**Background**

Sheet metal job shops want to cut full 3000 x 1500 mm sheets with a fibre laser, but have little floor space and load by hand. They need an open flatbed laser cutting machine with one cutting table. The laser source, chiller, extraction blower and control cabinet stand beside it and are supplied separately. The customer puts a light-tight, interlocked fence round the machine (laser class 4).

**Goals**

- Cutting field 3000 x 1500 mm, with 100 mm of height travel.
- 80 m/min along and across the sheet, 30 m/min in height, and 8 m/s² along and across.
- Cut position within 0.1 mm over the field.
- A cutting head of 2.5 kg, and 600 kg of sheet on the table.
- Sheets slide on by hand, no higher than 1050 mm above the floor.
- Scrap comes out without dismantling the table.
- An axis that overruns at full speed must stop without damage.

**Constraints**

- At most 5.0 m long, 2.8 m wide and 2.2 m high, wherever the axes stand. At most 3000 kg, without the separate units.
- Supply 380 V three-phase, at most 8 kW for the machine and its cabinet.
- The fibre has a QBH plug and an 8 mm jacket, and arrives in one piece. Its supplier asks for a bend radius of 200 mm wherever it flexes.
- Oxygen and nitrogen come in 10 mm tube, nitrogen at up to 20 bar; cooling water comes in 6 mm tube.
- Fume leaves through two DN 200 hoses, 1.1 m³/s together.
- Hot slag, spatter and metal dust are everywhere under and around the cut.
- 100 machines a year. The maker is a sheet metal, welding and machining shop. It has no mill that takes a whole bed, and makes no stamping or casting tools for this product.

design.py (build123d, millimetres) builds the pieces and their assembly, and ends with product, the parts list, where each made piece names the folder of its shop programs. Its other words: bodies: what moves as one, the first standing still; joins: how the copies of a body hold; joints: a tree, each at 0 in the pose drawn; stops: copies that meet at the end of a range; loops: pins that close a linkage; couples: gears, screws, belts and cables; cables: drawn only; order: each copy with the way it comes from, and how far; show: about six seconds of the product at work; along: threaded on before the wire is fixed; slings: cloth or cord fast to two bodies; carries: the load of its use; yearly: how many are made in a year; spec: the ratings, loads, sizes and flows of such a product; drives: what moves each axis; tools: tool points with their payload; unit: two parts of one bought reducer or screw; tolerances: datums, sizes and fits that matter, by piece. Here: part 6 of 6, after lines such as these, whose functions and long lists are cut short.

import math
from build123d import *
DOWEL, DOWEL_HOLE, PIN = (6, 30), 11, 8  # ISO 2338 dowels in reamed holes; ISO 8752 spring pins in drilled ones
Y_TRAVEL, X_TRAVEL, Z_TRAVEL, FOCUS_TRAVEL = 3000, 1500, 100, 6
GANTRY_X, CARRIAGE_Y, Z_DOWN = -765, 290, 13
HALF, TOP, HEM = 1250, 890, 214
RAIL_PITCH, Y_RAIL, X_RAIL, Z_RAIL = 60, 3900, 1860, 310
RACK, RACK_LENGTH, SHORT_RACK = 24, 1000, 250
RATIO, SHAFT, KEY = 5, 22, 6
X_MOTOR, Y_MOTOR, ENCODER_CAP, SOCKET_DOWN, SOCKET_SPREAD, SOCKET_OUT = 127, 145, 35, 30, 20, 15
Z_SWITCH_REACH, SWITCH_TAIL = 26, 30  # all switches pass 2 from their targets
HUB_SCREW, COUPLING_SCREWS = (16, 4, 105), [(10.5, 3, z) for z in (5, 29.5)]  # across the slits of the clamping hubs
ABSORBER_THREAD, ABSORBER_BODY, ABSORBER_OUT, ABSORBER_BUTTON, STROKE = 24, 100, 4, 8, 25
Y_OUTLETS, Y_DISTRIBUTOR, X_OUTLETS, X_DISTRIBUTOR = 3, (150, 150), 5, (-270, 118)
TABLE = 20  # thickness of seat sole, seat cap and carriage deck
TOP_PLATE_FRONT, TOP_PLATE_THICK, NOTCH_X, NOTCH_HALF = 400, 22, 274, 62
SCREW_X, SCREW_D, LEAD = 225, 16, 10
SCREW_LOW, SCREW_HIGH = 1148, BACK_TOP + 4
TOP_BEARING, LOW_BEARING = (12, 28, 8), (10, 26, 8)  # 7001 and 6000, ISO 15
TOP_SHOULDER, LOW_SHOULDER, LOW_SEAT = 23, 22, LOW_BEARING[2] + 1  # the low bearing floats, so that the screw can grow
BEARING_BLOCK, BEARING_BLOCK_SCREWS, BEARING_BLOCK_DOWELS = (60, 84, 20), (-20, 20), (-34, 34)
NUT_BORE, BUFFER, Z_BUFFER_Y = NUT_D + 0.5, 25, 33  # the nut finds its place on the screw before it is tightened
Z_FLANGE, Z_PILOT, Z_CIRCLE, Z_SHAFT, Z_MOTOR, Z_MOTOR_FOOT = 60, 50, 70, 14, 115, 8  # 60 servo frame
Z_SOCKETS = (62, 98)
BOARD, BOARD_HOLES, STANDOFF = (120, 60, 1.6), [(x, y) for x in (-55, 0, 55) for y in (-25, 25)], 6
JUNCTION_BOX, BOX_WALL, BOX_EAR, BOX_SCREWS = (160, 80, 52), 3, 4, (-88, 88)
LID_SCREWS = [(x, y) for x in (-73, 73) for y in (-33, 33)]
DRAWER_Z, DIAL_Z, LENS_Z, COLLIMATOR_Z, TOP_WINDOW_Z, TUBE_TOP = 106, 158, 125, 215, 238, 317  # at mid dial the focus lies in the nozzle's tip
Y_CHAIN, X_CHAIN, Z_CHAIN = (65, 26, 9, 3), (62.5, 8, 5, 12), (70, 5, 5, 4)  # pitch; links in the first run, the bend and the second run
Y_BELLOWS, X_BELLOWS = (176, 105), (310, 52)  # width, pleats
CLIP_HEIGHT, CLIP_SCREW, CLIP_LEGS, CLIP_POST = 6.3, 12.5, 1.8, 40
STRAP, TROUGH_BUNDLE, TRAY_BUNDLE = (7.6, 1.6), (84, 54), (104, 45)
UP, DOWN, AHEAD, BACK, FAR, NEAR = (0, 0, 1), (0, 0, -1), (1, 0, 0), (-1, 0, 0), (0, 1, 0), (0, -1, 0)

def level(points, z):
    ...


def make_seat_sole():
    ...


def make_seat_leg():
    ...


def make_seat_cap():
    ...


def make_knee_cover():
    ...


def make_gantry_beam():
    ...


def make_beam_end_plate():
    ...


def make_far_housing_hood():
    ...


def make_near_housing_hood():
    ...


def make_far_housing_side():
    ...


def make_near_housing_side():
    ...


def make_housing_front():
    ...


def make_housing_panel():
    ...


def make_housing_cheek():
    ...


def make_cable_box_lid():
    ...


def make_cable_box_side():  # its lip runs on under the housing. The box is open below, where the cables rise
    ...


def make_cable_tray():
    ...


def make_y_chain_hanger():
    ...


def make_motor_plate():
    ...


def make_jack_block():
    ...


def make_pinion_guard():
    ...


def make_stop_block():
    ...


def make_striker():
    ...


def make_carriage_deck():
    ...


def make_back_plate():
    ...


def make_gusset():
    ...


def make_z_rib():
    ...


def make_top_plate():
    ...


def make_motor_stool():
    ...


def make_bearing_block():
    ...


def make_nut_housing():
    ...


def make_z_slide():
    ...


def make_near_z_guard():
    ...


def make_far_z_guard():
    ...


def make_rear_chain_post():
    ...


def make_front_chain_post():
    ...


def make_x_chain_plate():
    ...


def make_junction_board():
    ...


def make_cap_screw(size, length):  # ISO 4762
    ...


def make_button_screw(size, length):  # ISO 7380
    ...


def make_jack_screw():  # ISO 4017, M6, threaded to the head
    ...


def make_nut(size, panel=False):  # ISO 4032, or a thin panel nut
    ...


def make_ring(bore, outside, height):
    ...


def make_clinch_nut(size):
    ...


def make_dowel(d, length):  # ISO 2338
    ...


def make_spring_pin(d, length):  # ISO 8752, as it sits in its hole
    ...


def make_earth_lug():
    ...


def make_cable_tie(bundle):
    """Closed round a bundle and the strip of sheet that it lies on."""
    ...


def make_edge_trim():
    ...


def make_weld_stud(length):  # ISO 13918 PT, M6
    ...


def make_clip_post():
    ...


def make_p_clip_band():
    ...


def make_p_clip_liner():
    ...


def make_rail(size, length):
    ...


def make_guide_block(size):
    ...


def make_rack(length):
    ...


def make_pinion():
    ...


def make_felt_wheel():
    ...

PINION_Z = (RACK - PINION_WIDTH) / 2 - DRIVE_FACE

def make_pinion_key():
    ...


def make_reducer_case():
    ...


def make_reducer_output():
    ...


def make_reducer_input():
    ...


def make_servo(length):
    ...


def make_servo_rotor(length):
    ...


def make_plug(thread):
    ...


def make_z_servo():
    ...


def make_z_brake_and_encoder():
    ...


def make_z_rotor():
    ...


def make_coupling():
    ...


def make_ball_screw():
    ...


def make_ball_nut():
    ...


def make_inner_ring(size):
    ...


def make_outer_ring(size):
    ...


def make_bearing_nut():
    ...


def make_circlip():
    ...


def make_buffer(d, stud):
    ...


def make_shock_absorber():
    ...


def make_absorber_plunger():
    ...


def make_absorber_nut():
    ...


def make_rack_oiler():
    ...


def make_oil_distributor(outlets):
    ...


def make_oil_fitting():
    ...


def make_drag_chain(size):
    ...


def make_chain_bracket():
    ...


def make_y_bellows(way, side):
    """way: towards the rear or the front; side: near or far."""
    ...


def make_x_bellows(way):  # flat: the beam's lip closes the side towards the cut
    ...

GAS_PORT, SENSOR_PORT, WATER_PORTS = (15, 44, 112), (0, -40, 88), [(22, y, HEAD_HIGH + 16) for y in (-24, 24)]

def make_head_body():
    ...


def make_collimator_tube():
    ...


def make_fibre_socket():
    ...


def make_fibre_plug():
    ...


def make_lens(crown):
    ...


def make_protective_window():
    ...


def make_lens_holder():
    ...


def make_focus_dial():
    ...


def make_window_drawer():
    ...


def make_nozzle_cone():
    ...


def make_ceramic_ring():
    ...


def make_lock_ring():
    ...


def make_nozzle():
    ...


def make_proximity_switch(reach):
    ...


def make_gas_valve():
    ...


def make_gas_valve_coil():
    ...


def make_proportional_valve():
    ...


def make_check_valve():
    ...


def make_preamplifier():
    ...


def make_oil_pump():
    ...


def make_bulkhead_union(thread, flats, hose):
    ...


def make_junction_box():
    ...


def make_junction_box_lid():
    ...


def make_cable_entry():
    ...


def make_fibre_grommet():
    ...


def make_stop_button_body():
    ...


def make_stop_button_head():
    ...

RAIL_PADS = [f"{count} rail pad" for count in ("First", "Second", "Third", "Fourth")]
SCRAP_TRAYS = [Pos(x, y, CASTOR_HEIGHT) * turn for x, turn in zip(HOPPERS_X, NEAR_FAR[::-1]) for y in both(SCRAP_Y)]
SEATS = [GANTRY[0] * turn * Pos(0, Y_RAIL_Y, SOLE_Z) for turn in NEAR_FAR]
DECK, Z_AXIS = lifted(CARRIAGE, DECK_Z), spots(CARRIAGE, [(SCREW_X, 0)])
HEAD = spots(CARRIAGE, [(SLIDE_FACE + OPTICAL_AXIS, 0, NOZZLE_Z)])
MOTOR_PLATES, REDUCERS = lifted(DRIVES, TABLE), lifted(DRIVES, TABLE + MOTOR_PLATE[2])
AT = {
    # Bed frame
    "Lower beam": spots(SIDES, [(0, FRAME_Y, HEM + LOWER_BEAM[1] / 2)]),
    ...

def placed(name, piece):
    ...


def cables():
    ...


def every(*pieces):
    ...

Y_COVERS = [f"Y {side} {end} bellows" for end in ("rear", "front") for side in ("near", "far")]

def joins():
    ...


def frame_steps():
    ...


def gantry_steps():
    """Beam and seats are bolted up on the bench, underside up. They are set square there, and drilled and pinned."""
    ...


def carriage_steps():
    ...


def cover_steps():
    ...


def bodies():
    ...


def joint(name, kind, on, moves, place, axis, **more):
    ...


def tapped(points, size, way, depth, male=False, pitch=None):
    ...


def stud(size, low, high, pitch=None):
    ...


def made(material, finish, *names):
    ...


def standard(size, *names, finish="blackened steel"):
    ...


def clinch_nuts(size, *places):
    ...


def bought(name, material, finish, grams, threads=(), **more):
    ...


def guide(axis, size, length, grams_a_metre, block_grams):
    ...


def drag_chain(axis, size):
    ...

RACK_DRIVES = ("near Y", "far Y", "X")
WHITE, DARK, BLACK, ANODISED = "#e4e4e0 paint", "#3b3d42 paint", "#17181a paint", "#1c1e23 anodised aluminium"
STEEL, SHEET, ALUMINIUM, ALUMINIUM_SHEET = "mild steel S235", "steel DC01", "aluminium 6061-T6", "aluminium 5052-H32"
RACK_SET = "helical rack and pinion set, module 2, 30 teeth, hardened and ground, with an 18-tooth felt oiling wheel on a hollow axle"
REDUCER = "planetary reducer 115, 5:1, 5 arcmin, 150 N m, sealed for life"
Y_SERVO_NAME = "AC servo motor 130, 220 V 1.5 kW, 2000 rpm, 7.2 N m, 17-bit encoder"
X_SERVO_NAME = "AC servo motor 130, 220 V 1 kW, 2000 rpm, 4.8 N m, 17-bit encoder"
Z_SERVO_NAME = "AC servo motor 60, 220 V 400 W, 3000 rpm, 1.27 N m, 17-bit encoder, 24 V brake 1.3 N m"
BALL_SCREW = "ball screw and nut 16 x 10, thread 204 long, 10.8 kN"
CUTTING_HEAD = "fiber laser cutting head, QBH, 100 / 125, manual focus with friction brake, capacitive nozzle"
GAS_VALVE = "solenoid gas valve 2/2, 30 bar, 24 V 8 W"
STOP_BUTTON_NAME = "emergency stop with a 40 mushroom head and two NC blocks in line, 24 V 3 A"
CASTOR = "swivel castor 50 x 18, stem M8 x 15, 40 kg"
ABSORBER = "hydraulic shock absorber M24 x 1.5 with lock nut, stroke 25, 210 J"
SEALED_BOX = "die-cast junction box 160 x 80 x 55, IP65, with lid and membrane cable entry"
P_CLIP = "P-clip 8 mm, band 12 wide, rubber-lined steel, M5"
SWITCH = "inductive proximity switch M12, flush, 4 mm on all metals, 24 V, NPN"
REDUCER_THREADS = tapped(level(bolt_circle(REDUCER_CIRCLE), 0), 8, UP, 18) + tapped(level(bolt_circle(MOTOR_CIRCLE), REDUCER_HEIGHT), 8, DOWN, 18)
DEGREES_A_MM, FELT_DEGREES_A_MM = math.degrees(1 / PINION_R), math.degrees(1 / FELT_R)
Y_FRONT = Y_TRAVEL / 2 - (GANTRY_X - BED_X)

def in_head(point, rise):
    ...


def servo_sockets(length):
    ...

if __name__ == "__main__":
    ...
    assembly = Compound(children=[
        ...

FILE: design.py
        *placed("Socket clinch nut", make_clinch_nut(4)),  # Socket clinch nut
        *placed("Gas union", make_bulkhead_union(20, 24, 10)),  # Gas union
        *placed("Gas union nut", make_nut(20, panel=True)),  # Gas union nut
        *placed("Bulkhead union", make_bulkhead_union(12, 17, 6)),  # Bulkhead union
        *placed("Union nut", make_nut(12, panel=True)),  # Union nut
        *placed("Fibre grommet", make_fibre_grommet()),  # Fibre grommet
        *placed("Stop button body", make_stop_button_body()),  # Stop button body
        *placed("Stop button head", make_stop_button_head()),  # Stop button head
        *placed("Stop button nut", make_ring(22, 29, 6)),  # Stop button nut
        *placed("Y rail", make_rail(25, Y_RAIL)),  # Y rail
        *placed("Y rail screw", make_cap_screw(6, 25)),  # Y rail screw
        *placed("Y rack", make_rack(RACK_LENGTH)),  # Y rack
        *placed("Y short rack", make_rack(SHORT_RACK)),  # Y short rack
        *placed("Y rack screw", make_cap_screw(6, 30)),  # Y rack screw
        *placed("Y rack pin", make_dowel(6, 36)),  # Y rack pin
        *placed("Y guide block", make_guide_block(25)),  # Y guide block
        *placed("Y block screw", make_cap_screw(6, 20)),  # Y block screw
        *placed("Stop block", make_stop_block()),  # Stop block
        *placed("Stop screw", make_cap_screw(8, 40)),  # Stop screw
        *placed("Stop pin", make_spring_pin(PIN, 50)),  # Stop pin
        *placed("Shock absorber", make_shock_absorber()),  # Shock absorber
        *placed("Absorber plunger", make_absorber_plunger()),  # Absorber plunger
        *placed("Absorber nut", make_absorber_nut()),  # Absorber nut
        *placed("Striker", make_striker()),  # Striker
        *placed("Striker screw", make_cap_screw(8, 40)),  # Striker screw
        *placed("Striker pin", make_spring_pin(PIN, 50)),  # Striker pin
        *placed("Y switch", make_proximity_switch(TABLE)),  # Y switch
        *placed("Y drag chain", make_drag_chain(Y_CHAIN)),  # Y drag chain
        *placed("Y chain bracket", make_chain_bracket()),  # Y chain bracket
        *placed("Y chain screw", make_button_screw(5, 8)),  # Y chain screw
        *placed("Y chain hanger", make_y_chain_hanger()),  # Y chain hanger
        *placed("Hanger screw", make_cap_screw(6, 16)),  # Hanger screw
        *placed("Y near rear bellows", make_y_bellows(-1, -1)),  # Y near rear bellows
        *placed("Y far rear bellows", make_y_bellows(-1, 1)),  # Y far rear bellows
        *placed("Y near front bellows", make_y_bellows(1, -1)),  # Y near front bellows
        *placed("Y far front bellows", make_y_bellows(1, 1)),  # Y far front bellows
        *placed("Y tab screw", make_button_screw(5, 10)),  # Y tab screw
        *placed("Y frame screw", make_button_screw(5, 8)),  # Y frame screw
        *placed("Seat sole", make_seat_sole()),  # Seat sole
        *placed("Seat leg", make_seat_leg()),  # Seat leg
        *placed("Seat cap", make_seat_cap()),  # Seat cap
        *placed("Leg screw", make_cap_screw(8, 30)),  # Leg screw
        *placed("Leg pin", make_spring_pin(PIN, 40)),  # Leg pin
        *placed("Knee cover", make_knee_cover()),  # Knee cover
        *placed("Knee screw", make_button_screw(5, 10)),  # Knee screw
        *placed("Gantry beam", make_gantry_beam()),  # Gantry beam
        *placed("Beam screw", make_cap_screw(10, 35)),  # Beam screw
        *placed("Beam dowel", make_spring_pin(PIN, 40)),  # Beam dowel
        *placed("Beam end plate", make_beam_end_plate()),  # Beam end plate
        *placed("End plate screw", make_cap_screw(6, 16)),  # End plate screw
        *placed("Hood clinch nut", make_clinch_nut(5)),  # Hood clinch nut
        *placed("X frame clinch nut", make_clinch_nut(5)),  # X frame clinch nut
        *placed("Cable tray", make_cable_tray()),  # Cable tray
        *placed("Tray tie", make_cable_tie(TRAY_BUNDLE)),  # Tray tie
        *placed("Tray screw", make_button_screw(6, 12)),  # Tray screw
        *placed("Oil pump", make_oil_pump()),  # Oil pump
        *placed("Pump screw", make_button_screw(5, 10)),  # Pump screw
        *placed("Beam sensor", make_earth_lug()),  # Beam sensor
        *placed("Sensor screw", make_button_screw(6, 12)),  # Sensor screw
        *placed("Tray clinch nut", make_clinch_nut(5)),  # Tray clinch nut
        *placed("Y oil distributor", make_oil_distributor(Y_OUTLETS)),  # Y oil distributor
        *placed("X oil distributor", make_oil_distributor(X_OUTLETS)),  # X oil distributor
        *placed("Distributor screw", make_cap_screw(5, 30)),  # Distributor screw
        *placed("Oil fitting", make_oil_fitting()),  # Oil fitting
        *placed("Fibre clip", make_p_clip_band()),  # Fibre clip
        *placed("Clip liner", make_p_clip_liner()),  # Clip liner
        *placed("Clip screw", make_button_screw(5, 10)),  # Clip screw
        *placed("Clip post", make_clip_post()),  # Clip post
        *placed("Near housing hood", make_near_housing_hood()),  # Near housing hood
        *placed("Far housing hood", make_far_housing_hood()),  # Far housing hood
        *placed("Near housing side", make_near_housing_side()),  # Near housing side
        *placed("Far housing side", make_far_housing_side()),  # Far housing side
        *placed("Housing front", make_housing_front()),  # Housing front
        *placed("Housing panel", make_housing_panel()),  # Housing panel
        *placed("Housing cheek", make_housing_cheek()),  # Housing cheek
        *placed("Housing stud", make_weld_stud(12)),  # Housing stud
        *placed("Housing nut", make_nut(6)),  # Housing nut
        *placed("Hood screw", make_button_screw(5, 8)),  # Hood screw
        *placed("Edge trim", make_edge_trim()),  # Edge trim
        *placed("Cable box lid", make_cable_box_lid()),  # Cable box lid
        *placed("Cable box side", make_cable_box_side()),  # Cable box side
        *placed("Motor plate", make_motor_plate()),  # Motor plate
        *placed("Motor plate washer", make_ring(8.4, 16, 1.6)),  # Motor plate washer
        *placed("Motor plate screw", make_cap_screw(8, 30)),  # Motor plate screw
        *placed("Jack block", make_jack_block()),  # Jack block
        *placed("Jack block screw", make_cap_screw(6, 30)),  # Jack block screw
        *placed("Jack screw", make_jack_screw()),  # Jack screw
        *placed("Jack lock nut", make_nut(6)),  # Jack lock nut
        *placed("Pinion guard", make_pinion_guard()),  # Pinion guard
        *placed("Pinion guard screw", make_button_screw(5, 10)),  # Pinion guard screw
        *placed("Y reducer case", make_reducer_case()),  # Y reducer case
        *placed("X reducer case", make_reducer_case()),  # X reducer case
        *placed("Reducer output", make_reducer_output()),  # Reducer output
        *placed("Reducer input", make_reducer_input()),  # Reducer input
        *placed("Reducer screw, thread lock", make_cap_screw(8, 20)),  # Reducer screw, thread lock
        *placed("Pinion", make_pinion()),  # Pinion
        *placed("Pinion key", make_pinion_key()),  # Pinion key
        *placed("Pinion washer", make_ring(8.4, 30, 3)),  # Pinion washer
        *placed("Pinion screw, thread lock", make_button_screw(8, 20)),  # Pinion screw, thread lock
        *placed("Y servo motor", make_servo(Y_MOTOR)),  # Y servo motor
        *placed("Y servo rotor", make_servo_rotor(Y_MOTOR)),  # Y servo rotor
        *placed("X servo motor", make_servo(X_MOTOR)),  # X servo motor
        *placed("X servo rotor", make_servo_rotor(X_MOTOR)),  # X servo rotor
        *placed("Motor screw, thread lock", make_cap_screw(8, 25)),  # Motor screw, thread lock
        *placed("Hub screw", make_cap_screw(5, 16)),  # Hub screw
        *placed("Motor plug", make_plug(23)),  # Motor plug
        *placed("Rack oiler", make_rack_oiler()),  # Rack oiler
        *placed("Felt wheel", make_felt_wheel()),  # Felt wheel
        *placed("X rail", make_rail(25, X_RAIL)),  # X rail
        *placed("X rail screw", make_cap_screw(6, 25)),  # X rail screw
        *placed("X rack", make_rack(RACK_LENGTH)),  # X rack
        *placed("X rack screw", make_cap_screw(6, 30)),  # X rack screw
        *placed("X rack pin", make_dowel(6, 36)),  # X rack pin
        *placed("X guide block", make_guide_block(25)),  # X guide block
        *placed("X block screw", make_cap_screw(6, 20)),  # X block screw
        *placed("X switch", make_proximity_switch(TABLE)),  # X switch
        *placed("X drag chain", make_drag_chain(X_CHAIN)),  # X drag chain
        *placed("X chain bracket", make_chain_bracket()),  # X chain bracket
        *placed("X chain screw", make_button_screw(5, 8)),  # X chain screw
        *placed("X chain plate", make_x_chain_plate()),  # X chain plate
        *placed("Chain plate screw", make_button_screw(6, 12)),  # Chain plate screw
        *placed("X near bellows", make_x_bellows(-1)),  # X near bellows
        *placed("X far bellows", make_x_bellows(1)),  # X far bellows
        *placed("X tab screw", make_button_screw(5, 10)),  # X tab screw
        *placed("X frame screw", make_button_screw(5, 8)),  # X frame screw
        *placed("Carriage deck", make_carriage_deck()),  # Carriage deck
        *placed("Back plate", make_back_plate()),  # Back plate
        *placed("Deck screw", make_cap_screw(8, 30)),  # Deck screw
        *placed("Deck pin", make_spring_pin(PIN, 40)),  # Deck pin
        *placed("Gusset", make_gusset()),  # Gusset
        *placed("Gusset foot screw", make_cap_screw(6, 25)),  # Gusset foot screw
        *placed("Gusset face screw", make_cap_screw(6, 30)),  # Gusset face screw
        *placed("Gas valve", make_gas_valve()),  # Gas valve
        *placed("Gas valve coil", make_gas_valve_coil()),  # Gas valve coil
        *placed("Proportional valve", make_proportional_valve()),  # Proportional valve
        *placed("Check valve", make_check_valve()),  # Check valve
        *placed("Valve screw", make_cap_screw(5, 12)),  # Valve screw
        *placed("Near Z guard", make_near_z_guard()),  # Near Z guard
        *placed("Far Z guard", make_far_z_guard()),  # Far Z guard
        *placed("Z guard screw", make_cap_screw(5, 12)),  # Z guard screw
        *placed("Preamplifier", make_preamplifier()),  # Preamplifier
        *placed("Preamplifier screw", make_cap_screw(4, 16)),  # Preamplifier screw
        *placed("Preamplifier clinch nut", make_clinch_nut(4)),  # Preamplifier clinch nut
        *placed("Junction box", make_junction_box()),  # Junction box
        *placed("Cable entry", make_cable_entry()),  # Cable entry
        *placed("Box screw", make_cap_screw(5, 12)),  # Box screw
        *placed("Box clinch nut", make_clinch_nut(5)),  # Box clinch nut
        *placed("Junction board", make_junction_board()),  # Junction board
        *placed("Board screw", make_cap_screw(3, 6)),  # Board screw

        *placed("Junction box lid", make_junction_box_lid()),  # Junction box lid
        *placed("Lid screw", make_button_screw(4, 10)),  # Lid screw
        *placed("Z rib", make_z_rib()),  # Z rib
        *placed("Rib screw", make_cap_screw(6, 30)),  # Rib screw
        *placed("Z dowel", make_dowel(*DOWEL)),  # Z dowel
        *placed("Z rail", make_rail(15, Z_RAIL)),  # Z rail
        *placed("Z rail screw", make_cap_screw(4, 20)),  # Z rail screw
        *placed("Z guide block", make_guide_block(15)),  # Z guide block
        *placed("Z block screw", make_cap_screw(4, 12)),  # Z block screw
        *placed("Top plate", make_top_plate()),  # Top plate
        *placed("Top plate screw", make_cap_screw(8, 30)),  # Top plate screw
        *placed("Top plate pin", make_spring_pin(PIN, 40)),  # Top plate pin
        *placed("Bearing block", make_bearing_block()),  # Bearing block
        *placed("Bearing block screw", make_cap_screw(6, 30)),  # Bearing block screw
        *placed("Ball screw", make_ball_screw()),  # Ball screw
        *placed("Ball nut", make_ball_nut()),  # Ball nut
        *placed("Ball nut screw", make_cap_screw(5, 20)),  # Ball nut screw
        *placed("Nut housing", make_nut_housing()),  # Nut housing
        *placed("Nut housing screw", make_cap_screw(6, 20)),  # Nut housing screw
        *placed("Top bearing inner ring", make_inner_ring(TOP_BEARING)),  # Top bearing inner ring
        *placed("Top bearing outer ring", make_outer_ring(TOP_BEARING)),  # Top bearing outer ring
        *placed("Low bearing inner ring", make_inner_ring(LOW_BEARING)),  # Low bearing inner ring
        *placed("Low bearing outer ring", make_outer_ring(LOW_BEARING)),  # Low bearing outer ring
        *placed("Circlip", make_circlip()),  # Circlip
        *placed("Bearing lock nut", make_bearing_nut()),  # Bearing lock nut
        *placed("Motor stool", make_motor_stool()),  # Motor stool
        *placed("Coupling", make_coupling()),  # Coupling
        *placed("Coupling screw", make_cap_screw(3, 10)),  # Coupling screw
        *placed("Z servo motor", make_z_servo()),  # Z servo motor
        *placed("Z brake and encoder", make_z_brake_and_encoder()),  # Z brake and encoder
        *placed("Z servo rotor", make_z_rotor()),  # Z servo rotor
        *placed("Z motor screw", make_cap_screw(5, 80)),  # Z motor screw
        *placed("Z motor plug", make_plug(17)),  # Z motor plug
        *placed("Z buffer", make_buffer(15, 4)),  # Z buffer
        *placed("Z low switch", make_proximity_switch(Z_SWITCH_REACH)),  # Z low switch
        *placed("Z switch", make_proximity_switch(Z_SWITCH_REACH)),  # Z switch
        *placed("Z switch nut", make_nut(12, panel=True)),  # Z switch nut
        *placed("Z slide", make_z_slide()),  # Z slide
        *placed("Rear chain post", make_rear_chain_post()),  # Rear chain post
        *placed("Front chain post", make_front_chain_post()),  # Front chain post
        *placed("Post screw", make_cap_screw(5, 12)),  # Post screw
        *placed("Z drag chain", make_drag_chain(Z_CHAIN)),  # Z drag chain
        *placed("Z chain bracket", make_chain_bracket()),  # Z chain bracket
        *placed("Z chain screw", make_button_screw(5, 8)),  # Z chain screw
        *placed("Head body", make_head_body()),  # Head body
        *placed("Head screw", make_cap_screw(5, 16)),  # Head screw
        *placed("Collimator tube", make_collimator_tube()),  # Collimator tube
        *placed("Fibre socket", make_fibre_socket()),  # Fibre socket
        *placed("Fibre plug", make_fibre_plug()),  # Fibre plug
        *placed("Collimating lens", make_lens(1.8)),  # Collimating lens
        *placed("Focusing lens", make_lens(1.4)),  # Focusing lens
        *placed("Protective window", make_protective_window()),  # Protective window
        *placed("Lens holder", make_lens_holder()),  # Lens holder
        *placed("Focus dial", make_focus_dial()),  # Focus dial
        *placed("Window drawer", make_window_drawer()),  # Window drawer
        *placed("Nozzle cone", make_nozzle_cone()),  # Nozzle cone
        *placed("Ceramic ring", make_ceramic_ring()),  # Ceramic ring
        *placed("Lock ring", make_lock_ring()),  # Lock ring
        *placed("Nozzle", make_nozzle()),  # Nozzle
    ])

product = {
    "name": "Fiber laser sheet cutting machine 3015, gantry type",
    "yearly": 100,
    "pieces": {
        **made(STEEL, BLACK, "Top beam", "Lower beam", "Frame post", "Upper cross member", "Lower cross member", "Top beam cap", "Lower beam cap", "Long foot", "Short foot", "Foot boss", "Skirt stay", "Foot rib"),
        **made(STEEL, BLACK, "Duct", "Duct cap", "Duct outlet", "Exhaust spigot", "Table bearer", "End post", "Y chain hanger", "X chain plate", "Beam end plate"),
        **made(STEEL, BLACK, "Ledge bearer", "Comb holder", "Tray guide", "Tray stop"),
        **made(SHEET, BLACK, "Hopper outer wall", "Hopper inner wall", "Hopper end", "Scrap tray", "Tray pull", "Chain trough", "Pinion guard"),
        **made(STEEL, "bright steel", *RAIL_PADS),
        **made(STEEL, "light grey paint", "Table rail"),
        **made(STEEL, "#25272c steel", "Slat", "Comb", "Skid comb", "Bearer roof"),
        **made(STEEL, "zinc steel", "Stop block", "Striker", "Connector plate"),
        **made(SHEET, WHITE, "Near front skirt", "Far front skirt", "Rear skirt", "Sill", "Raised panel", "Panel bracket", "Rear cover", "Rear deck", "Knee cover"),
        **made(SHEET, WHITE, "Near housing hood", "Far housing hood", "Near housing side", "Far housing side", "Housing front", "Cable box lid", "Cable box side"),
        **made(SHEET, DARK, "Fascia", "Trench guard", "Short trench guard", "Housing panel", "Housing cheek"),
        **made("stainless steel 304", "brushed stainless steel", "Front ledge"),
        **made("aluminium 6063-T6", WHITE, "Gantry beam"),
        **made(ALUMINIUM, ANODISED, "Seat sole", "Seat leg", "Seat cap"),
        **made(ALUMINIUM, ANODISED, "Motor plate", "Jack block", "Carriage deck", "Back plate", "Gusset", "Z rib", "Top plate", "Motor stool", "Bearing block", "Nut housing", "Z slide"),
        **made(ALUMINIUM_SHEET, WHITE, "Cable tray"),
        **made(ALUMINIUM_SHEET, BLACK, "Rear chain post", "Front chain post"),
        **made(STEEL, BLACK, "Near Z guard", "Far Z guard"),
        **made("FR4", "green plastic", "Junction board"),
        **guide("Y", 25, Y_RAIL, 3210, 510),
        **guide("X", 25, X_RAIL, 3210, 510),
        **guide("Z", 15, Z_RAIL, 1450, 180),
        "Pad bedding": bought("filled epoxy bedding resin for machine tool guideways", "epoxy resin", "dark grey plastic", 3000),
        "Y rack": bought(RACK_SET, "steel C45", "ground steel", 4100),
        "Y short rack": bought(RACK_SET, "steel C45", "ground steel", 1025),
        "X rack": bought(RACK_SET, "steel C45", "ground steel", 4100),
        "Pinion": bought(RACK_SET, "case-hardening steel 16MnCr5", "ground steel", 560),
        "Pinion key": bought("parallel key DIN 6885 B 6 x 6 x 20", "steel C45", "bright steel", 6),
        "Pinion washer": bought("heavy washer 8.4 x 30 x 3", "steel", "blackened steel", 15),
        "Y reducer case": bought(REDUCER, "aluminium", "black paint", 4300, REDUCER_THREADS),
        "X reducer case": bought(REDUCER, "aluminium", "aluminium", 4300, REDUCER_THREADS),
        "Reducer output": bought(REDUCER, "steel", "ground steel", 1700, tapped([(0, 0, PINION_Z + 0.5)], 8, UP, 21.5)),
        "Reducer input": bought(REDUCER, "steel", "ground steel", 500, tapped([(HUB_SCREW[0], -1, HUB_SCREW[2])], 5, NEAR, 13)),
        "Y servo motor": bought(Y_SERVO_NAME, "aluminium", "black paint", 5200, servo_sockets(Y_MOTOR)),
        "Y servo rotor": bought(Y_SERVO_NAME, "steel", "ground steel", 2300),
        "X servo motor": bought(X_SERVO_NAME, "aluminium", "black paint", 4300, servo_sockets(X_MOTOR)),
        "X servo rotor": bought(X_SERVO_NAME, "steel", "ground steel", 1800),
        "Motor plug": bought("keyed servo plug M23, 30 A", "zinc", "black plastic", 90, tapped([(0, 0, 0)], 23, DOWN, 10, pitch=1)),
        "Z servo motor": bought(Z_SERVO_NAME, "aluminium", "aluminium", 950, tapped([(0, Z_FLANGE / 2 + SOCKET_OUT, Z_SOCKETS[0])], 17, NEAR, 12, True, 1)),
        "Z brake and encoder": bought(Z_SERVO_NAME, "aluminium", "black paint", 450, tapped([(0, Z_FLANGE / 2 + SOCKET_OUT, Z_SOCKETS[1])], 17, NEAR, 12, True, 1)),
        "Z servo rotor": bought(Z_SERVO_NAME, "steel", "ground steel", 350),
        "Z motor plug": bought("keyed servo plug M17, 14 A", "zinc", "black plastic", 50, tapped([(0, 0, 0)], 17, DOWN, 10, pitch=1)),
        "Coupling": bought("bellows coupling 30 x 35 with clamping hubs, bores 10 and 14, 5 N m", "aluminium", "aluminium", 55, tapped([(x, -0.5, z) for x, _, z in COUPLING_SCREWS], 3, NEAR, 9)),
        "Ball screw": bought(BALL_SCREW, "bearing steel", "bright steel", 330, stud(SCREW_D, 0, SCREW_HIGH - SCREW_LOW, LEAD) + stud(12, SCREW_HIGH - SCREW_LOW + 15, SCREW_HIGH - SCREW_LOW + 30)),
        "Ball nut": bought(BALL_SCREW, "bearing steel", "grey steel", 241, tapped([(0, 0, 10)], SCREW_D, DOWN, 57, pitch=LEAD)),
        "Top bearing inner ring": bought("angular contact ball bearing 7001, sealed", "bearing steel", "ground steel", 7),
        "Top bearing outer ring": bought("angular contact ball bearing 7001, sealed", "bearing steel", "ground steel", 14),
        "Bearing lock nut": bought("precision lock nut M12 x 1", "steel", "blackened steel", 12, tapped([(0, 0, 0)], 12, UP, 11)),
        "Circlip": bought("shaft circlip DIN 471 10 x 1, groove 9.6 x 1.1", "spring steel", "blackened steel", 0.4, flexible=True),
        "Shock absorber": bought(ABSORBER, "steel", "blackened steel", 260, stud(ABSORBER_THREAD, ABSORBER_OUT - ABSORBER_BODY, ABSORBER_OUT)),
        "Absorber plunger": bought(ABSORBER, "steel", "chrome", 39),
        "Absorber nut": bought(ABSORBER, "steel", "blackened steel", 21, tapped([(0, 0, 0)], ABSORBER_THREAD, UP, 8)),
        "Z buffer": bought(f"polyurethane rubber buffer 15 x {BUFFER}, 90 Shore A, stud M4", "rubber", "black rubber", 7, stud(4, -10, 0)),
        "Rack oiler": bought(RACK_SET, "steel", "zinc steel", 60, stud(10, 0, TABLE)),
        "Felt wheel": bought(RACK_SET, "felt", "grey fabric", 8),
        "Oil pump": bought("timed oil pump 24 V 20 W, 8 bar, with 1 litre tank and level switch", "PA6", "light grey plastic", 2200),
        "Y oil distributor": bought(f"metering oil distributor with {Y_OUTLETS} outlets for 4 tube", "aluminium", "aluminium", 85),
        "X oil distributor": bought(f"metering oil distributor with {X_OUTLETS} outlets for 4 tube", "aluminium", "aluminium", 115),
        "Oil fitting": bought("push-in fitting M6, 4 mm tube, straight, 10 bar", "brass", "nickel", 8, stud(6, -5, 0)),
        **drag_chain("Y", Y_CHAIN),
        **drag_chain("X", X_CHAIN),
        **drag_chain("Z", Z_CHAIN),
        **{name: bought(f"flame-resistant U bellows {Y_BELLOWS[0]} wide with guide stiffeners, 3400 open, {name[2:-8]}", "fabric", "black fabric", 1500) for name in Y_COVERS},
        **{f"X {end} bellows": bought(f"flame-resistant pleated bellows {X_BELLOWS[0]} wide with guide stiffeners, 1700 open, {end}", "fabric", "black fabric", 650) for end in ("near", "far")},
        "Head body": bought(CUTTING_HEAD, "aluminium", "aluminium", 1600),
        "Collimator tube": bought(CUTTING_HEAD, "aluminium", "aluminium", 180),
        "Fibre socket": bought(CUTTING_HEAD, "stainless steel", "stainless steel", 140),
        "Collimating lens": bought(CUTTING_HEAD, "glass", "clear", 6),
        "Focusing lens": bought(CUTTING_HEAD, "glass", "clear", 6),
        "Protective window": bought(CUTTING_HEAD, "glass", "clear", 8),
        "Lens holder": bought(CUTTING_HEAD, "aluminium", ANODISED, 80),
        "Focus dial": bought(CUTTING_HEAD, "aluminium", "#2f5f9e anodised aluminium", 30),
        "Window drawer": bought(CUTTING_HEAD, "aluminium", "aluminium", 90),
        "Nozzle cone": bought(CUTTING_HEAD, "stainless steel", "stainless steel", 230),
        "Ceramic ring": bought(CUTTING_HEAD, "ceramic", "white plastic", 20),
        "Lock ring": bought(CUTTING_HEAD, "stainless steel", "stainless steel", 60),
        "Nozzle": bought(CUTTING_HEAD, "copper", "copper", 30),
        "Fibre plug": bought(CUTTING_HEAD, "stainless steel", "stainless steel", 150),  # it comes with the source's fibre and locks in by a bayonet
        **{f"{axis} switch": bought(f"{SWITCH}, normally closed", "brass", "nickel", 30, stud(12, -reach, 0)) for axis, reach in zip("YXZ", (TABLE, TABLE, Z_SWITCH_REACH))},
        "Z low switch": bought(f"{SWITCH}, normally open", "brass", "nickel", 30, stud(12, -Z_SWITCH_REACH, 0)),  # the slide's edge holds it closed, and leaves it at the low limit
        "Gas valve": bought(GAS_VALVE, "brass", "brass", 330),
        "Gas valve coil": bought(GAS_VALVE, "PA6", "black plastic", 150),
        "Proportional valve": bought("proportional oxygen valve, 10 bar, 24 V 4 W", "aluminium", "light grey paint", 400),
        "Check valve": bought("twin check valve block, 30 bar", "brass", "brass", 260),
        "Preamplifier": bought("capacitive height sensor preamplifier", "aluminium", "aluminium", 250),
        "Levelling foot": bought("machine levelling foot M20 x 150, base 110, 1500 kg", "cast iron", "#1f4f8f paint", 1700, stud(20, 50, HEM - 15)),
        "Ball transfer": bought("heavy-duty ball transfer unit 25, solid hardened cup, stem M8, 180 kg", "steel", "chrome", 250, stud(8, -15, 0)),
        "Castor fork": bought(CASTOR, "zinc steel", "zinc steel", 100, stud(8, 0, 15)),
        "Castor wheel": bought(CASTOR, "PA6", "black plastic", 36),
        "Power socket": bought("keyed industrial bulkhead socket, size 16 B, 500 V, modules for 9 poles of 40 A and 6 of 16 A, with earth", "aluminium", "grey paint", 230),
        "Encoder socket": bought("keyed industrial bulkhead socket, size 6 B, shielded, 24 poles of 10 A", "aluminium", "grey paint", 140),
        "Signal socket": bought("keyed industrial bulkhead socket, size 10 B, modules for 34 poles of 10 A and a coaxial line", "aluminium", "grey paint", 170),
        "Gas union": bought("push-in bulkhead union M20 x 1 for 10 tube, 30 bar, clean for oxygen", "brass", "nickel", 85, stud(20, -18, 0, 1)),
        "Gas union nut": bought("thin panel nut M20x1, hexagon 24, 5 thick, brass", "brass", "nickel", 8, tapped([(0, 0, 0)], 20, UP, 5, pitch=1)),
        "Bulkhead union": bought("push-in bulkhead union M12 x 1 for 6 tube, 30 bar", "brass", "nickel", 28, stud(12, -18, 0)),
        "Fibre grommet": bought("split rubber grommet 40 for an 8 line", "rubber", "black rubber", 14),
        "Stop button body": bought(STOP_BUTTON_NAME, "PA6", "yellow plastic", 42, stud(22, -13, -0.5, 1.5)),
        "Stop button head": bought(STOP_BUTTON_NAME, "PA6", "red plastic", 14),
        "Stop button nut": bought(STOP_BUTTON_NAME, "PA6", "grey plastic", 4, tapped([(0, 0, 0)], 22, UP, 6, pitch=1.5)),
        "Housing stud": bought("weld stud M6 x 12, ISO 13918 PT, steel 4.8, copper plated", STEEL, "copper plated steel", 2.4, stud(6, 1, 12)),
        "Junction box": bought(SEALED_BOX, "aluminium", BLACK, 330, tapped(level(BOARD_HOLES, STANDOFF), 3, DOWN, STANDOFF - 0.8) + tapped(level(LID_SCREWS, JUNCTION_BOX[2]), 4, DOWN, 10)),
        "Junction box lid": bought(SEALED_BOX, "aluminium", BLACK, 105),
        "Cable entry": bought(SEALED_BOX, "rubber", "black rubber", 24),
        "Fibre clip": bought(P_CLIP, "zinc steel", "zinc steel", 4.9),
        "Clip liner": bought(P_CLIP, "rubber", "black rubber", 0.9, flexible=True),
        "Clip post": bought("male-female hexagon standoff M5 x 40 + 8, 8 across flats, brass", "brass", "nickel", 18, stud(5, -8, 0) + tapped([(0, 0, CLIP_POST)], 5, DOWN, 10)),
        **{name: bought("slotted spring pin ISO 8752 8 x 40, heavy duty, 42.76 kN", "spring steel", "blackened steel", 8.9) for name in ("Beam dowel", "Leg pin", "Deck pin", "Top plate pin")},
        **{name: bought("slotted spring pin ISO 8752 8 x 50, heavy duty, 42.76 kN", "spring steel", "blackened steel", 11.2) for name in ("Stop pin", "Striker pin")},
        **{f"{part} nut": bought("thin panel nut M12x1, hexagon 17, 4 thick, brass", "brass", "nickel", 5, tapped([(0, 0, 0)], 12, UP, 4)) for part in ("Union", "Z switch")},
        "Earth lug": bought("bare ring terminal 6 mm2, M6", "copper, tinned", "tin", 2.1),
        "Beam sensor": bought("temperature sensor Pt1000 in a ring terminal, M6, two wires", "copper, tinned", "tin", 2.1),
        "Earth washer": bought("spring lock washer M6, DIN 127 B, 6.1 x 11.8 x 1.6", "zinc steel", "zinc steel", 0.9),
        **{f"{place} tie": bought("nylon cable tie band, 7.6 wide and 370 long, closed round a flat bundle", "PA6", "black plastic", 5.1) for place in ("Trough", "Tray")},
        "Edge trim": bought("self-adhesive rubber edge trim for 2 mm sheet, 280 long", "rubber", "black rubber", 7),
        "Steel work sheet": bought("steel sheet 1.5, the work", STEEL, "#b9b2ae steel", 7250, prop=True),
        "Stainless work sheet": bought("stainless sheet 1.5, the work", "stainless steel 304", "polished stainless steel", 2880, prop=True),
        # All screws of gantry, carriage and slide go in with medium thread lock, but for the earth and jack screws, which have washers and nuts for it.
        **standard("BEARING 6000", "Low bearing inner ring", "Low bearing outer ring", finish="ground steel"),
        **clinch_nuts(4, "Ledge", "Post top", "Socket", "Preamplifier"),
        **clinch_nuts(5, "Seam", "Sill", "Panel", "Plate", "Tray", "Post web", "Hood", "X frame", "Box"),
        **clinch_nuts(6, "Front skirt", "Rear skirt", "End cover"),
        **standard("ISO2338 6x36", "Y rack pin", "X rack pin", finish="bright steel"),
        **standard("ISO2338 6x30", "Z dowel", finish="bright steel"),
        **standard("ISO4017 M6x35", "Jack screw", finish="zinc steel"),
        **standard("ISO4032 M6", "Housing nut", "Jack lock nut", finish="zinc steel"),
        **standard("ISO4032 M8", "Castor nut", "Ball transfer nut", finish="zinc steel"),
        **standard("ISO4032 M20", "Foot lock nut", finish="zinc steel"),
        **standard("ISO4762 M3x6", "Board screw"),
        **standard("ISO4762 M3x10", "Coupling screw"),
        **standard("ISO4762 M4x10", "Socket screw"),
        **standard("ISO4762 M4x12", "Z block screw"),
        **standard("ISO4762 M4x16", "Preamplifier screw"),
        **standard("ISO4762 M4x20", "Z rail screw"),
        **standard("ISO4762 M5x12", "Valve screw", "Z guard screw", "Post screw", "Box screw"),
        **standard("ISO4762 M5x16", "Head screw", "Hub screw"),
        **standard("ISO4762 M5x20", "Ball nut screw"),
        **standard("ISO4762 M5x30", "Distributor screw"),
        **standard("ISO4762 M5x80", "Z motor screw"),
        **standard("ISO4762 M6x16", "Hanger screw", "End plate screw", "Earth screw"),
        **standard("ISO4762 M6x20", "Y block screw", "X block screw", "Nut housing screw"),
        **standard("ISO4762 M6x25", "Y rail screw", "X rail screw", "Gusset foot screw"),
        **standard("ISO4762 M6x30", "Y rack screw", "Jack block screw", "X rack screw", "Gusset face screw", "Rib screw", "Bearing block screw"),
        **standard("ISO4762 M8x12", "End post screw"),
        **standard("ISO4762 M8x20", "Reducer screw, thread lock"),
        **standard("ISO4762 M8x25", "Motor screw, thread lock", "Pad screw"),
        **standard("ISO4762 M8x30", "Motor plate screw", "Deck screw", "Top plate screw", "Leg screw"),
        **standard("ISO4762 M8x40", "Stop screw", "Striker screw"),
        **standard("ISO4762 M10x35", "Beam screw"),
        **standard("ISO7089 M8", "Motor plate washer", finish="zinc steel"),
        **standard("ISO7380 M4x10", "Rear deck screw", "Lid screw", finish="zinc steel"),
        **standard("ISO7380 M5x8", "Guard screw", "Y chain screw", "Lap screw", "Panel screw", "Rear cover screw", "Connector plate screw", "Y frame screw", "Hood screw", "X chain screw", "X frame screw", "Z chain screw", finish="zinc steel"),
        **standard("ISO7380 M5x10", "Seam screw", "Pinion guard screw", "Y tab screw", "Knee screw", "Pump screw", "X tab screw", "Clip screw", finish="zinc steel"),
        **standard("ISO7380 M6x12", "Tray screw", "Chain plate screw", "Sensor screw", finish="zinc steel"),
        **standard("ISO7380 M6x16", "Skirt screw", "End cover screw", finish="zinc steel"),
        **standard("ISO7380 M8x20", "Pinion screw, thread lock"),
        **standard("ISO10642 M4x10", "Ledge screw", finish="stainless steel"),
    },
    "bodies": bodies(),
    "joins": joins(),
    "joints": [
        joint("Y", "slide", "bed", "gantry", SEATS[1], BACK, range=[-Y_FRONT, Y_TRAVEL - Y_FRONT]),
        joint("X", "slide", "gantry", "carriage", DECK[0], FAR, range=[-X_TRAVEL / 2 - CARRIAGE_Y, X_TRAVEL / 2 - CARRIAGE_Y]),
        # Z reaches 6 below new slats, for worn slats and sagging sheet; the height sensor stops the nozzle above the work.
        joint("Z", "slide", "carriage", "head", AT["Ball nut"][0], UP, range=[-Z_DOWN, Z_TRAVEL - Z_DOWN]),
        *[joint(f"{name} {part}", "hinge", on, f"{name} {part}", place, UP) for name, on, place in zip(RACK_DRIVES, ("gantry", "gantry", "carriage"), REDUCERS) for part in ("pinion", "rotor")],
        *[joint(f"{name} felt wheel", "hinge", on, f"{name} felt wheel", place, UP) for name, on, place in zip(RACK_DRIVES, ("gantry", "gantry", "carriage"), AT["Felt wheel"])],
        joint("Z spindle", "hinge", "carriage", "Z spindle", AT["Ball screw"][0], UP),
        joint("focus dial", "hinge", "head", "focus dial", AT["Focus dial"][0], AHEAD, holds_by=["Head body-1", "Focus dial-1"]),
        joint("focus", "slide", "head", "focus lens", AT["Focusing lens"][0], UP, range=[-FOCUS_TRAVEL, FOCUS_TRAVEL]),
        # A scrap tray stands on its castors between two guides, against its stop, and is rolled right out between the feet.
        *[joint(f"scrap tray {k + 1}", "slide", "bed", f"scrap tray {k + 1}", place, AHEAD if k < 2 else BACK, range=[0, 2500], loose=True) for k, place in enumerate(SCRAP_TRAYS)],
    ],
    "stops": [{"joint": f"scrap tray {k + 1}", "at": 0, "between": [f"Scrap tray-{k + 1}", f"Tray stop-{k % 2 + 1}"]} for k in range(4)],
    "loops": [{"between": ["focus lens", "focus dial"], "type": "slot", "along": list(FAR), "axis": list(AHEAD), "at": list((HEAD[0] * Pos(18, FOCUS_TRAVEL, DIAL_Z)).position)}],
    "couples": [
        {"follows": "near Y pinion", "drive": "Y", "ratio": -DEGREES_A_MM, "between": ["Pinion-1", "Y rack-1"], "unit": True},
        {"follows": "far Y pinion", "drive": "Y", "ratio": DEGREES_A_MM, "between": ["Pinion-2", "Y rack-6"], "unit": True},
        {"follows": "X pinion", "drive": "X", "ratio": -DEGREES_A_MM, "between": ["Pinion-3", "X rack-2"], "unit": True},
        {"follows": "near Y felt wheel", "drive": "Y", "ratio": -FELT_DEGREES_A_MM, "between": ["Felt wheel-1", "Y rack-1"], "unit": True},
        {"follows": "far Y felt wheel", "drive": "Y", "ratio": FELT_DEGREES_A_MM, "between": ["Felt wheel-2", "Y short rack-2"], "unit": True},
        {"follows": "X felt wheel", "drive": "X", "ratio": -FELT_DEGREES_A_MM, "between": ["Felt wheel-3", "X rack-2"], "unit": True},
        *[{"follows": f"{name} rotor", "drive": f"{name} pinion", "ratio": RATIO, "between": [f"Reducer input-{k}", f"Reducer output-{k}"], "unit": True} for k, name in enumerate(RACK_DRIVES, 1)],
        {"follows": "Z spindle", "drive": "Z", "ratio": -360 / LEAD, "between": ["Ball screw-1", "Ball nut-1"], "unit": True},
    ],
    # Forces from the motors' torque, with 95% through reducer and rack and 90% through the screw; Y has a motor on each side.
    "drives": [
        *[{"joint": "Y", "by": [f"Y servo motor-{k}", f"Y servo rotor-{k}"], "rated": 1070, "peak": 3200, "speed": 1333} for k in (1, 2)],
        {"joint": "X", "by": ["X servo motor-1", "X servo rotor-1"], "rated": 715, "peak": 2140, "speed": 1333},
        {"joint": "Z", "by": ["Z servo motor-1", "Z servo rotor-1"], "rated": 715, "peak": 2140, "speed": 500, "brake": True},
    ],
    "tools": [{"on": "Nozzle-1", "at": list(HEAD[0].position), "payload_kg": 2.5}],
    # Bellows and chains are screwed fast at both ends. A chain rolls along its own length and is never taut
    "slings": [
        *[[copy, "bed", "gantry"] for copy in every(*Y_COVERS, "Y drag chain")],
        *[[copy, "gantry", "carriage"] for copy in every("X near bellows", "X far bellows", "X drag chain")],
        ["Z drag chain-1", "carriage", "head"],
    ],
    # The control cabinet stands by itself at the loading end and is left out, with its main switch, fuses and stop button; its lines end at the connector plate.
    # The machine is open, laser class 4: its user must add a light-tight fence, with the doors wired to the cabinet's safety relay.
    # 220 V three-phase, from four servo drives, power socket: near and far Y motor 8 A (24 A peak) and X motor 6 A (18 A) on 4 x 2.5 mm2 and the nine 40 A poles;
    #     Z motor 2.8 A (8.4 A) on 4 x 1 mm2, with a pair for its brake (24 V 0.3 A, from the Z drive's brake output), on five 16 A poles; earth on 6 mm2 to frame, beam, carriage and slide.
    # 5 V 0.2 A each, from the same drives, encoder socket: the four encoders, on two shielded pairs each, 20 poles with the shields.
    # 24 V 3 A, from the cabinet's supply, signal socket, 27 poles: a ten-core trunk to each junction board; the proportional valve (0.2 A, 0 to 10 V); the stop buttons; and the height sensor's coaxial line.
    #     Gantry board: two Y limit switches, two home switches and the oil level switch to the controller's inputs; oil pump (0.85 A) from an output.
    #     The beam's temperature sensor takes the trunk's last two cores, to an analogue input; the controller corrects X by it.
    #     Carriage board: two limit switches and a home switch each for X and Z; oxygen and nitrogen solenoids (0.35 A each) from two outputs.
    #     Each board fuses its switches at 0.5 A and its coils at 2 A. All switches conduct in mid travel and open at their mark: a broken lead, a loose plug or a blown fuse stops the axis.
    # The two stop buttons' channels go in series with the cabinet's to the safety relay, whose contactors cut drives, beam and gas and let the Z brake fall.
    "cables": cables(),
    "order": frame_steps() + gantry_steps() + carriage_steps() + cover_steps(),
    "show": [
        {"move": {"X": -500, "Y": 100, "Z": 60}, "seconds": 0.6},
        {"move": {"Z": -4.5}, "seconds": 0.3},
        {"move": {"X": -860}, "seconds": 0.5},
        {"move": {"Y": 600}, "seconds": 0.6},
        {"move": {"X": -500}, "seconds": 0.5},
        {"move": {"Y": 100}, "seconds": 0.6},
        {"move": {"Z": 80}, "seconds": 0.3},
        {"move": {"X": 0, "Y": 1600}, "seconds": 1.7},
        {"move": {"Y": 0, "Z": 0}, "seconds": 1.8},
    ],
    "carries": [{"on": every("Slat"), "newtons": 6000}],
    "tolerances": {
        "Top plate": {"general": "ISO 2768-mK", "features": [{"at": [0, 0, TOP_PLATE_THICK / 2], "d": TOP_BEARING[1], "size": "H7", "position": 0.05, "ra": 0.8}]},
        "Bearing block": {"general": "ISO 2768-mK", "features": [{"at": [0, 0, BEARING_BLOCK[2] - LOW_SEAT / 2], "d": LOW_BEARING[1], "size": "H7", "position": 0.05, "ra": 0.8}]},
        # These are set first; then the pin's seat in the first piece is made through the hole in the second.
        "together": [
            ["Gantry beam", "Seat cap"], ["Carriage deck", "Back plate"], ["Back plate", "Top plate"], ["Z rib", "Back plate"], ["Bearing block", "Back plate"],
            *[[seat, "Stop block"] for seat in (RAIL_PADS[0], RAIL_PADS[-1], "Gantry beam")],
        ],
    },
    "spec": {
        "grams": 2650000,
        "volts": 380,  # at the cabinet
        "watts": 8000,
        "flows": [  # from the head's ports; the hoses and valves before them are among the cables
            {"of": "nitrogen", "bar": 20, "in": in_head(GAS_PORT, -3), "out": in_head((0, 0, 0), 3), "bore": 1.5},
            {"of": "water", "bar": 4, "in": in_head(WATER_PORTS[0], -3), "out": in_head(WATER_PORTS[1], -3), "bore": 3},
        ],
    },
}
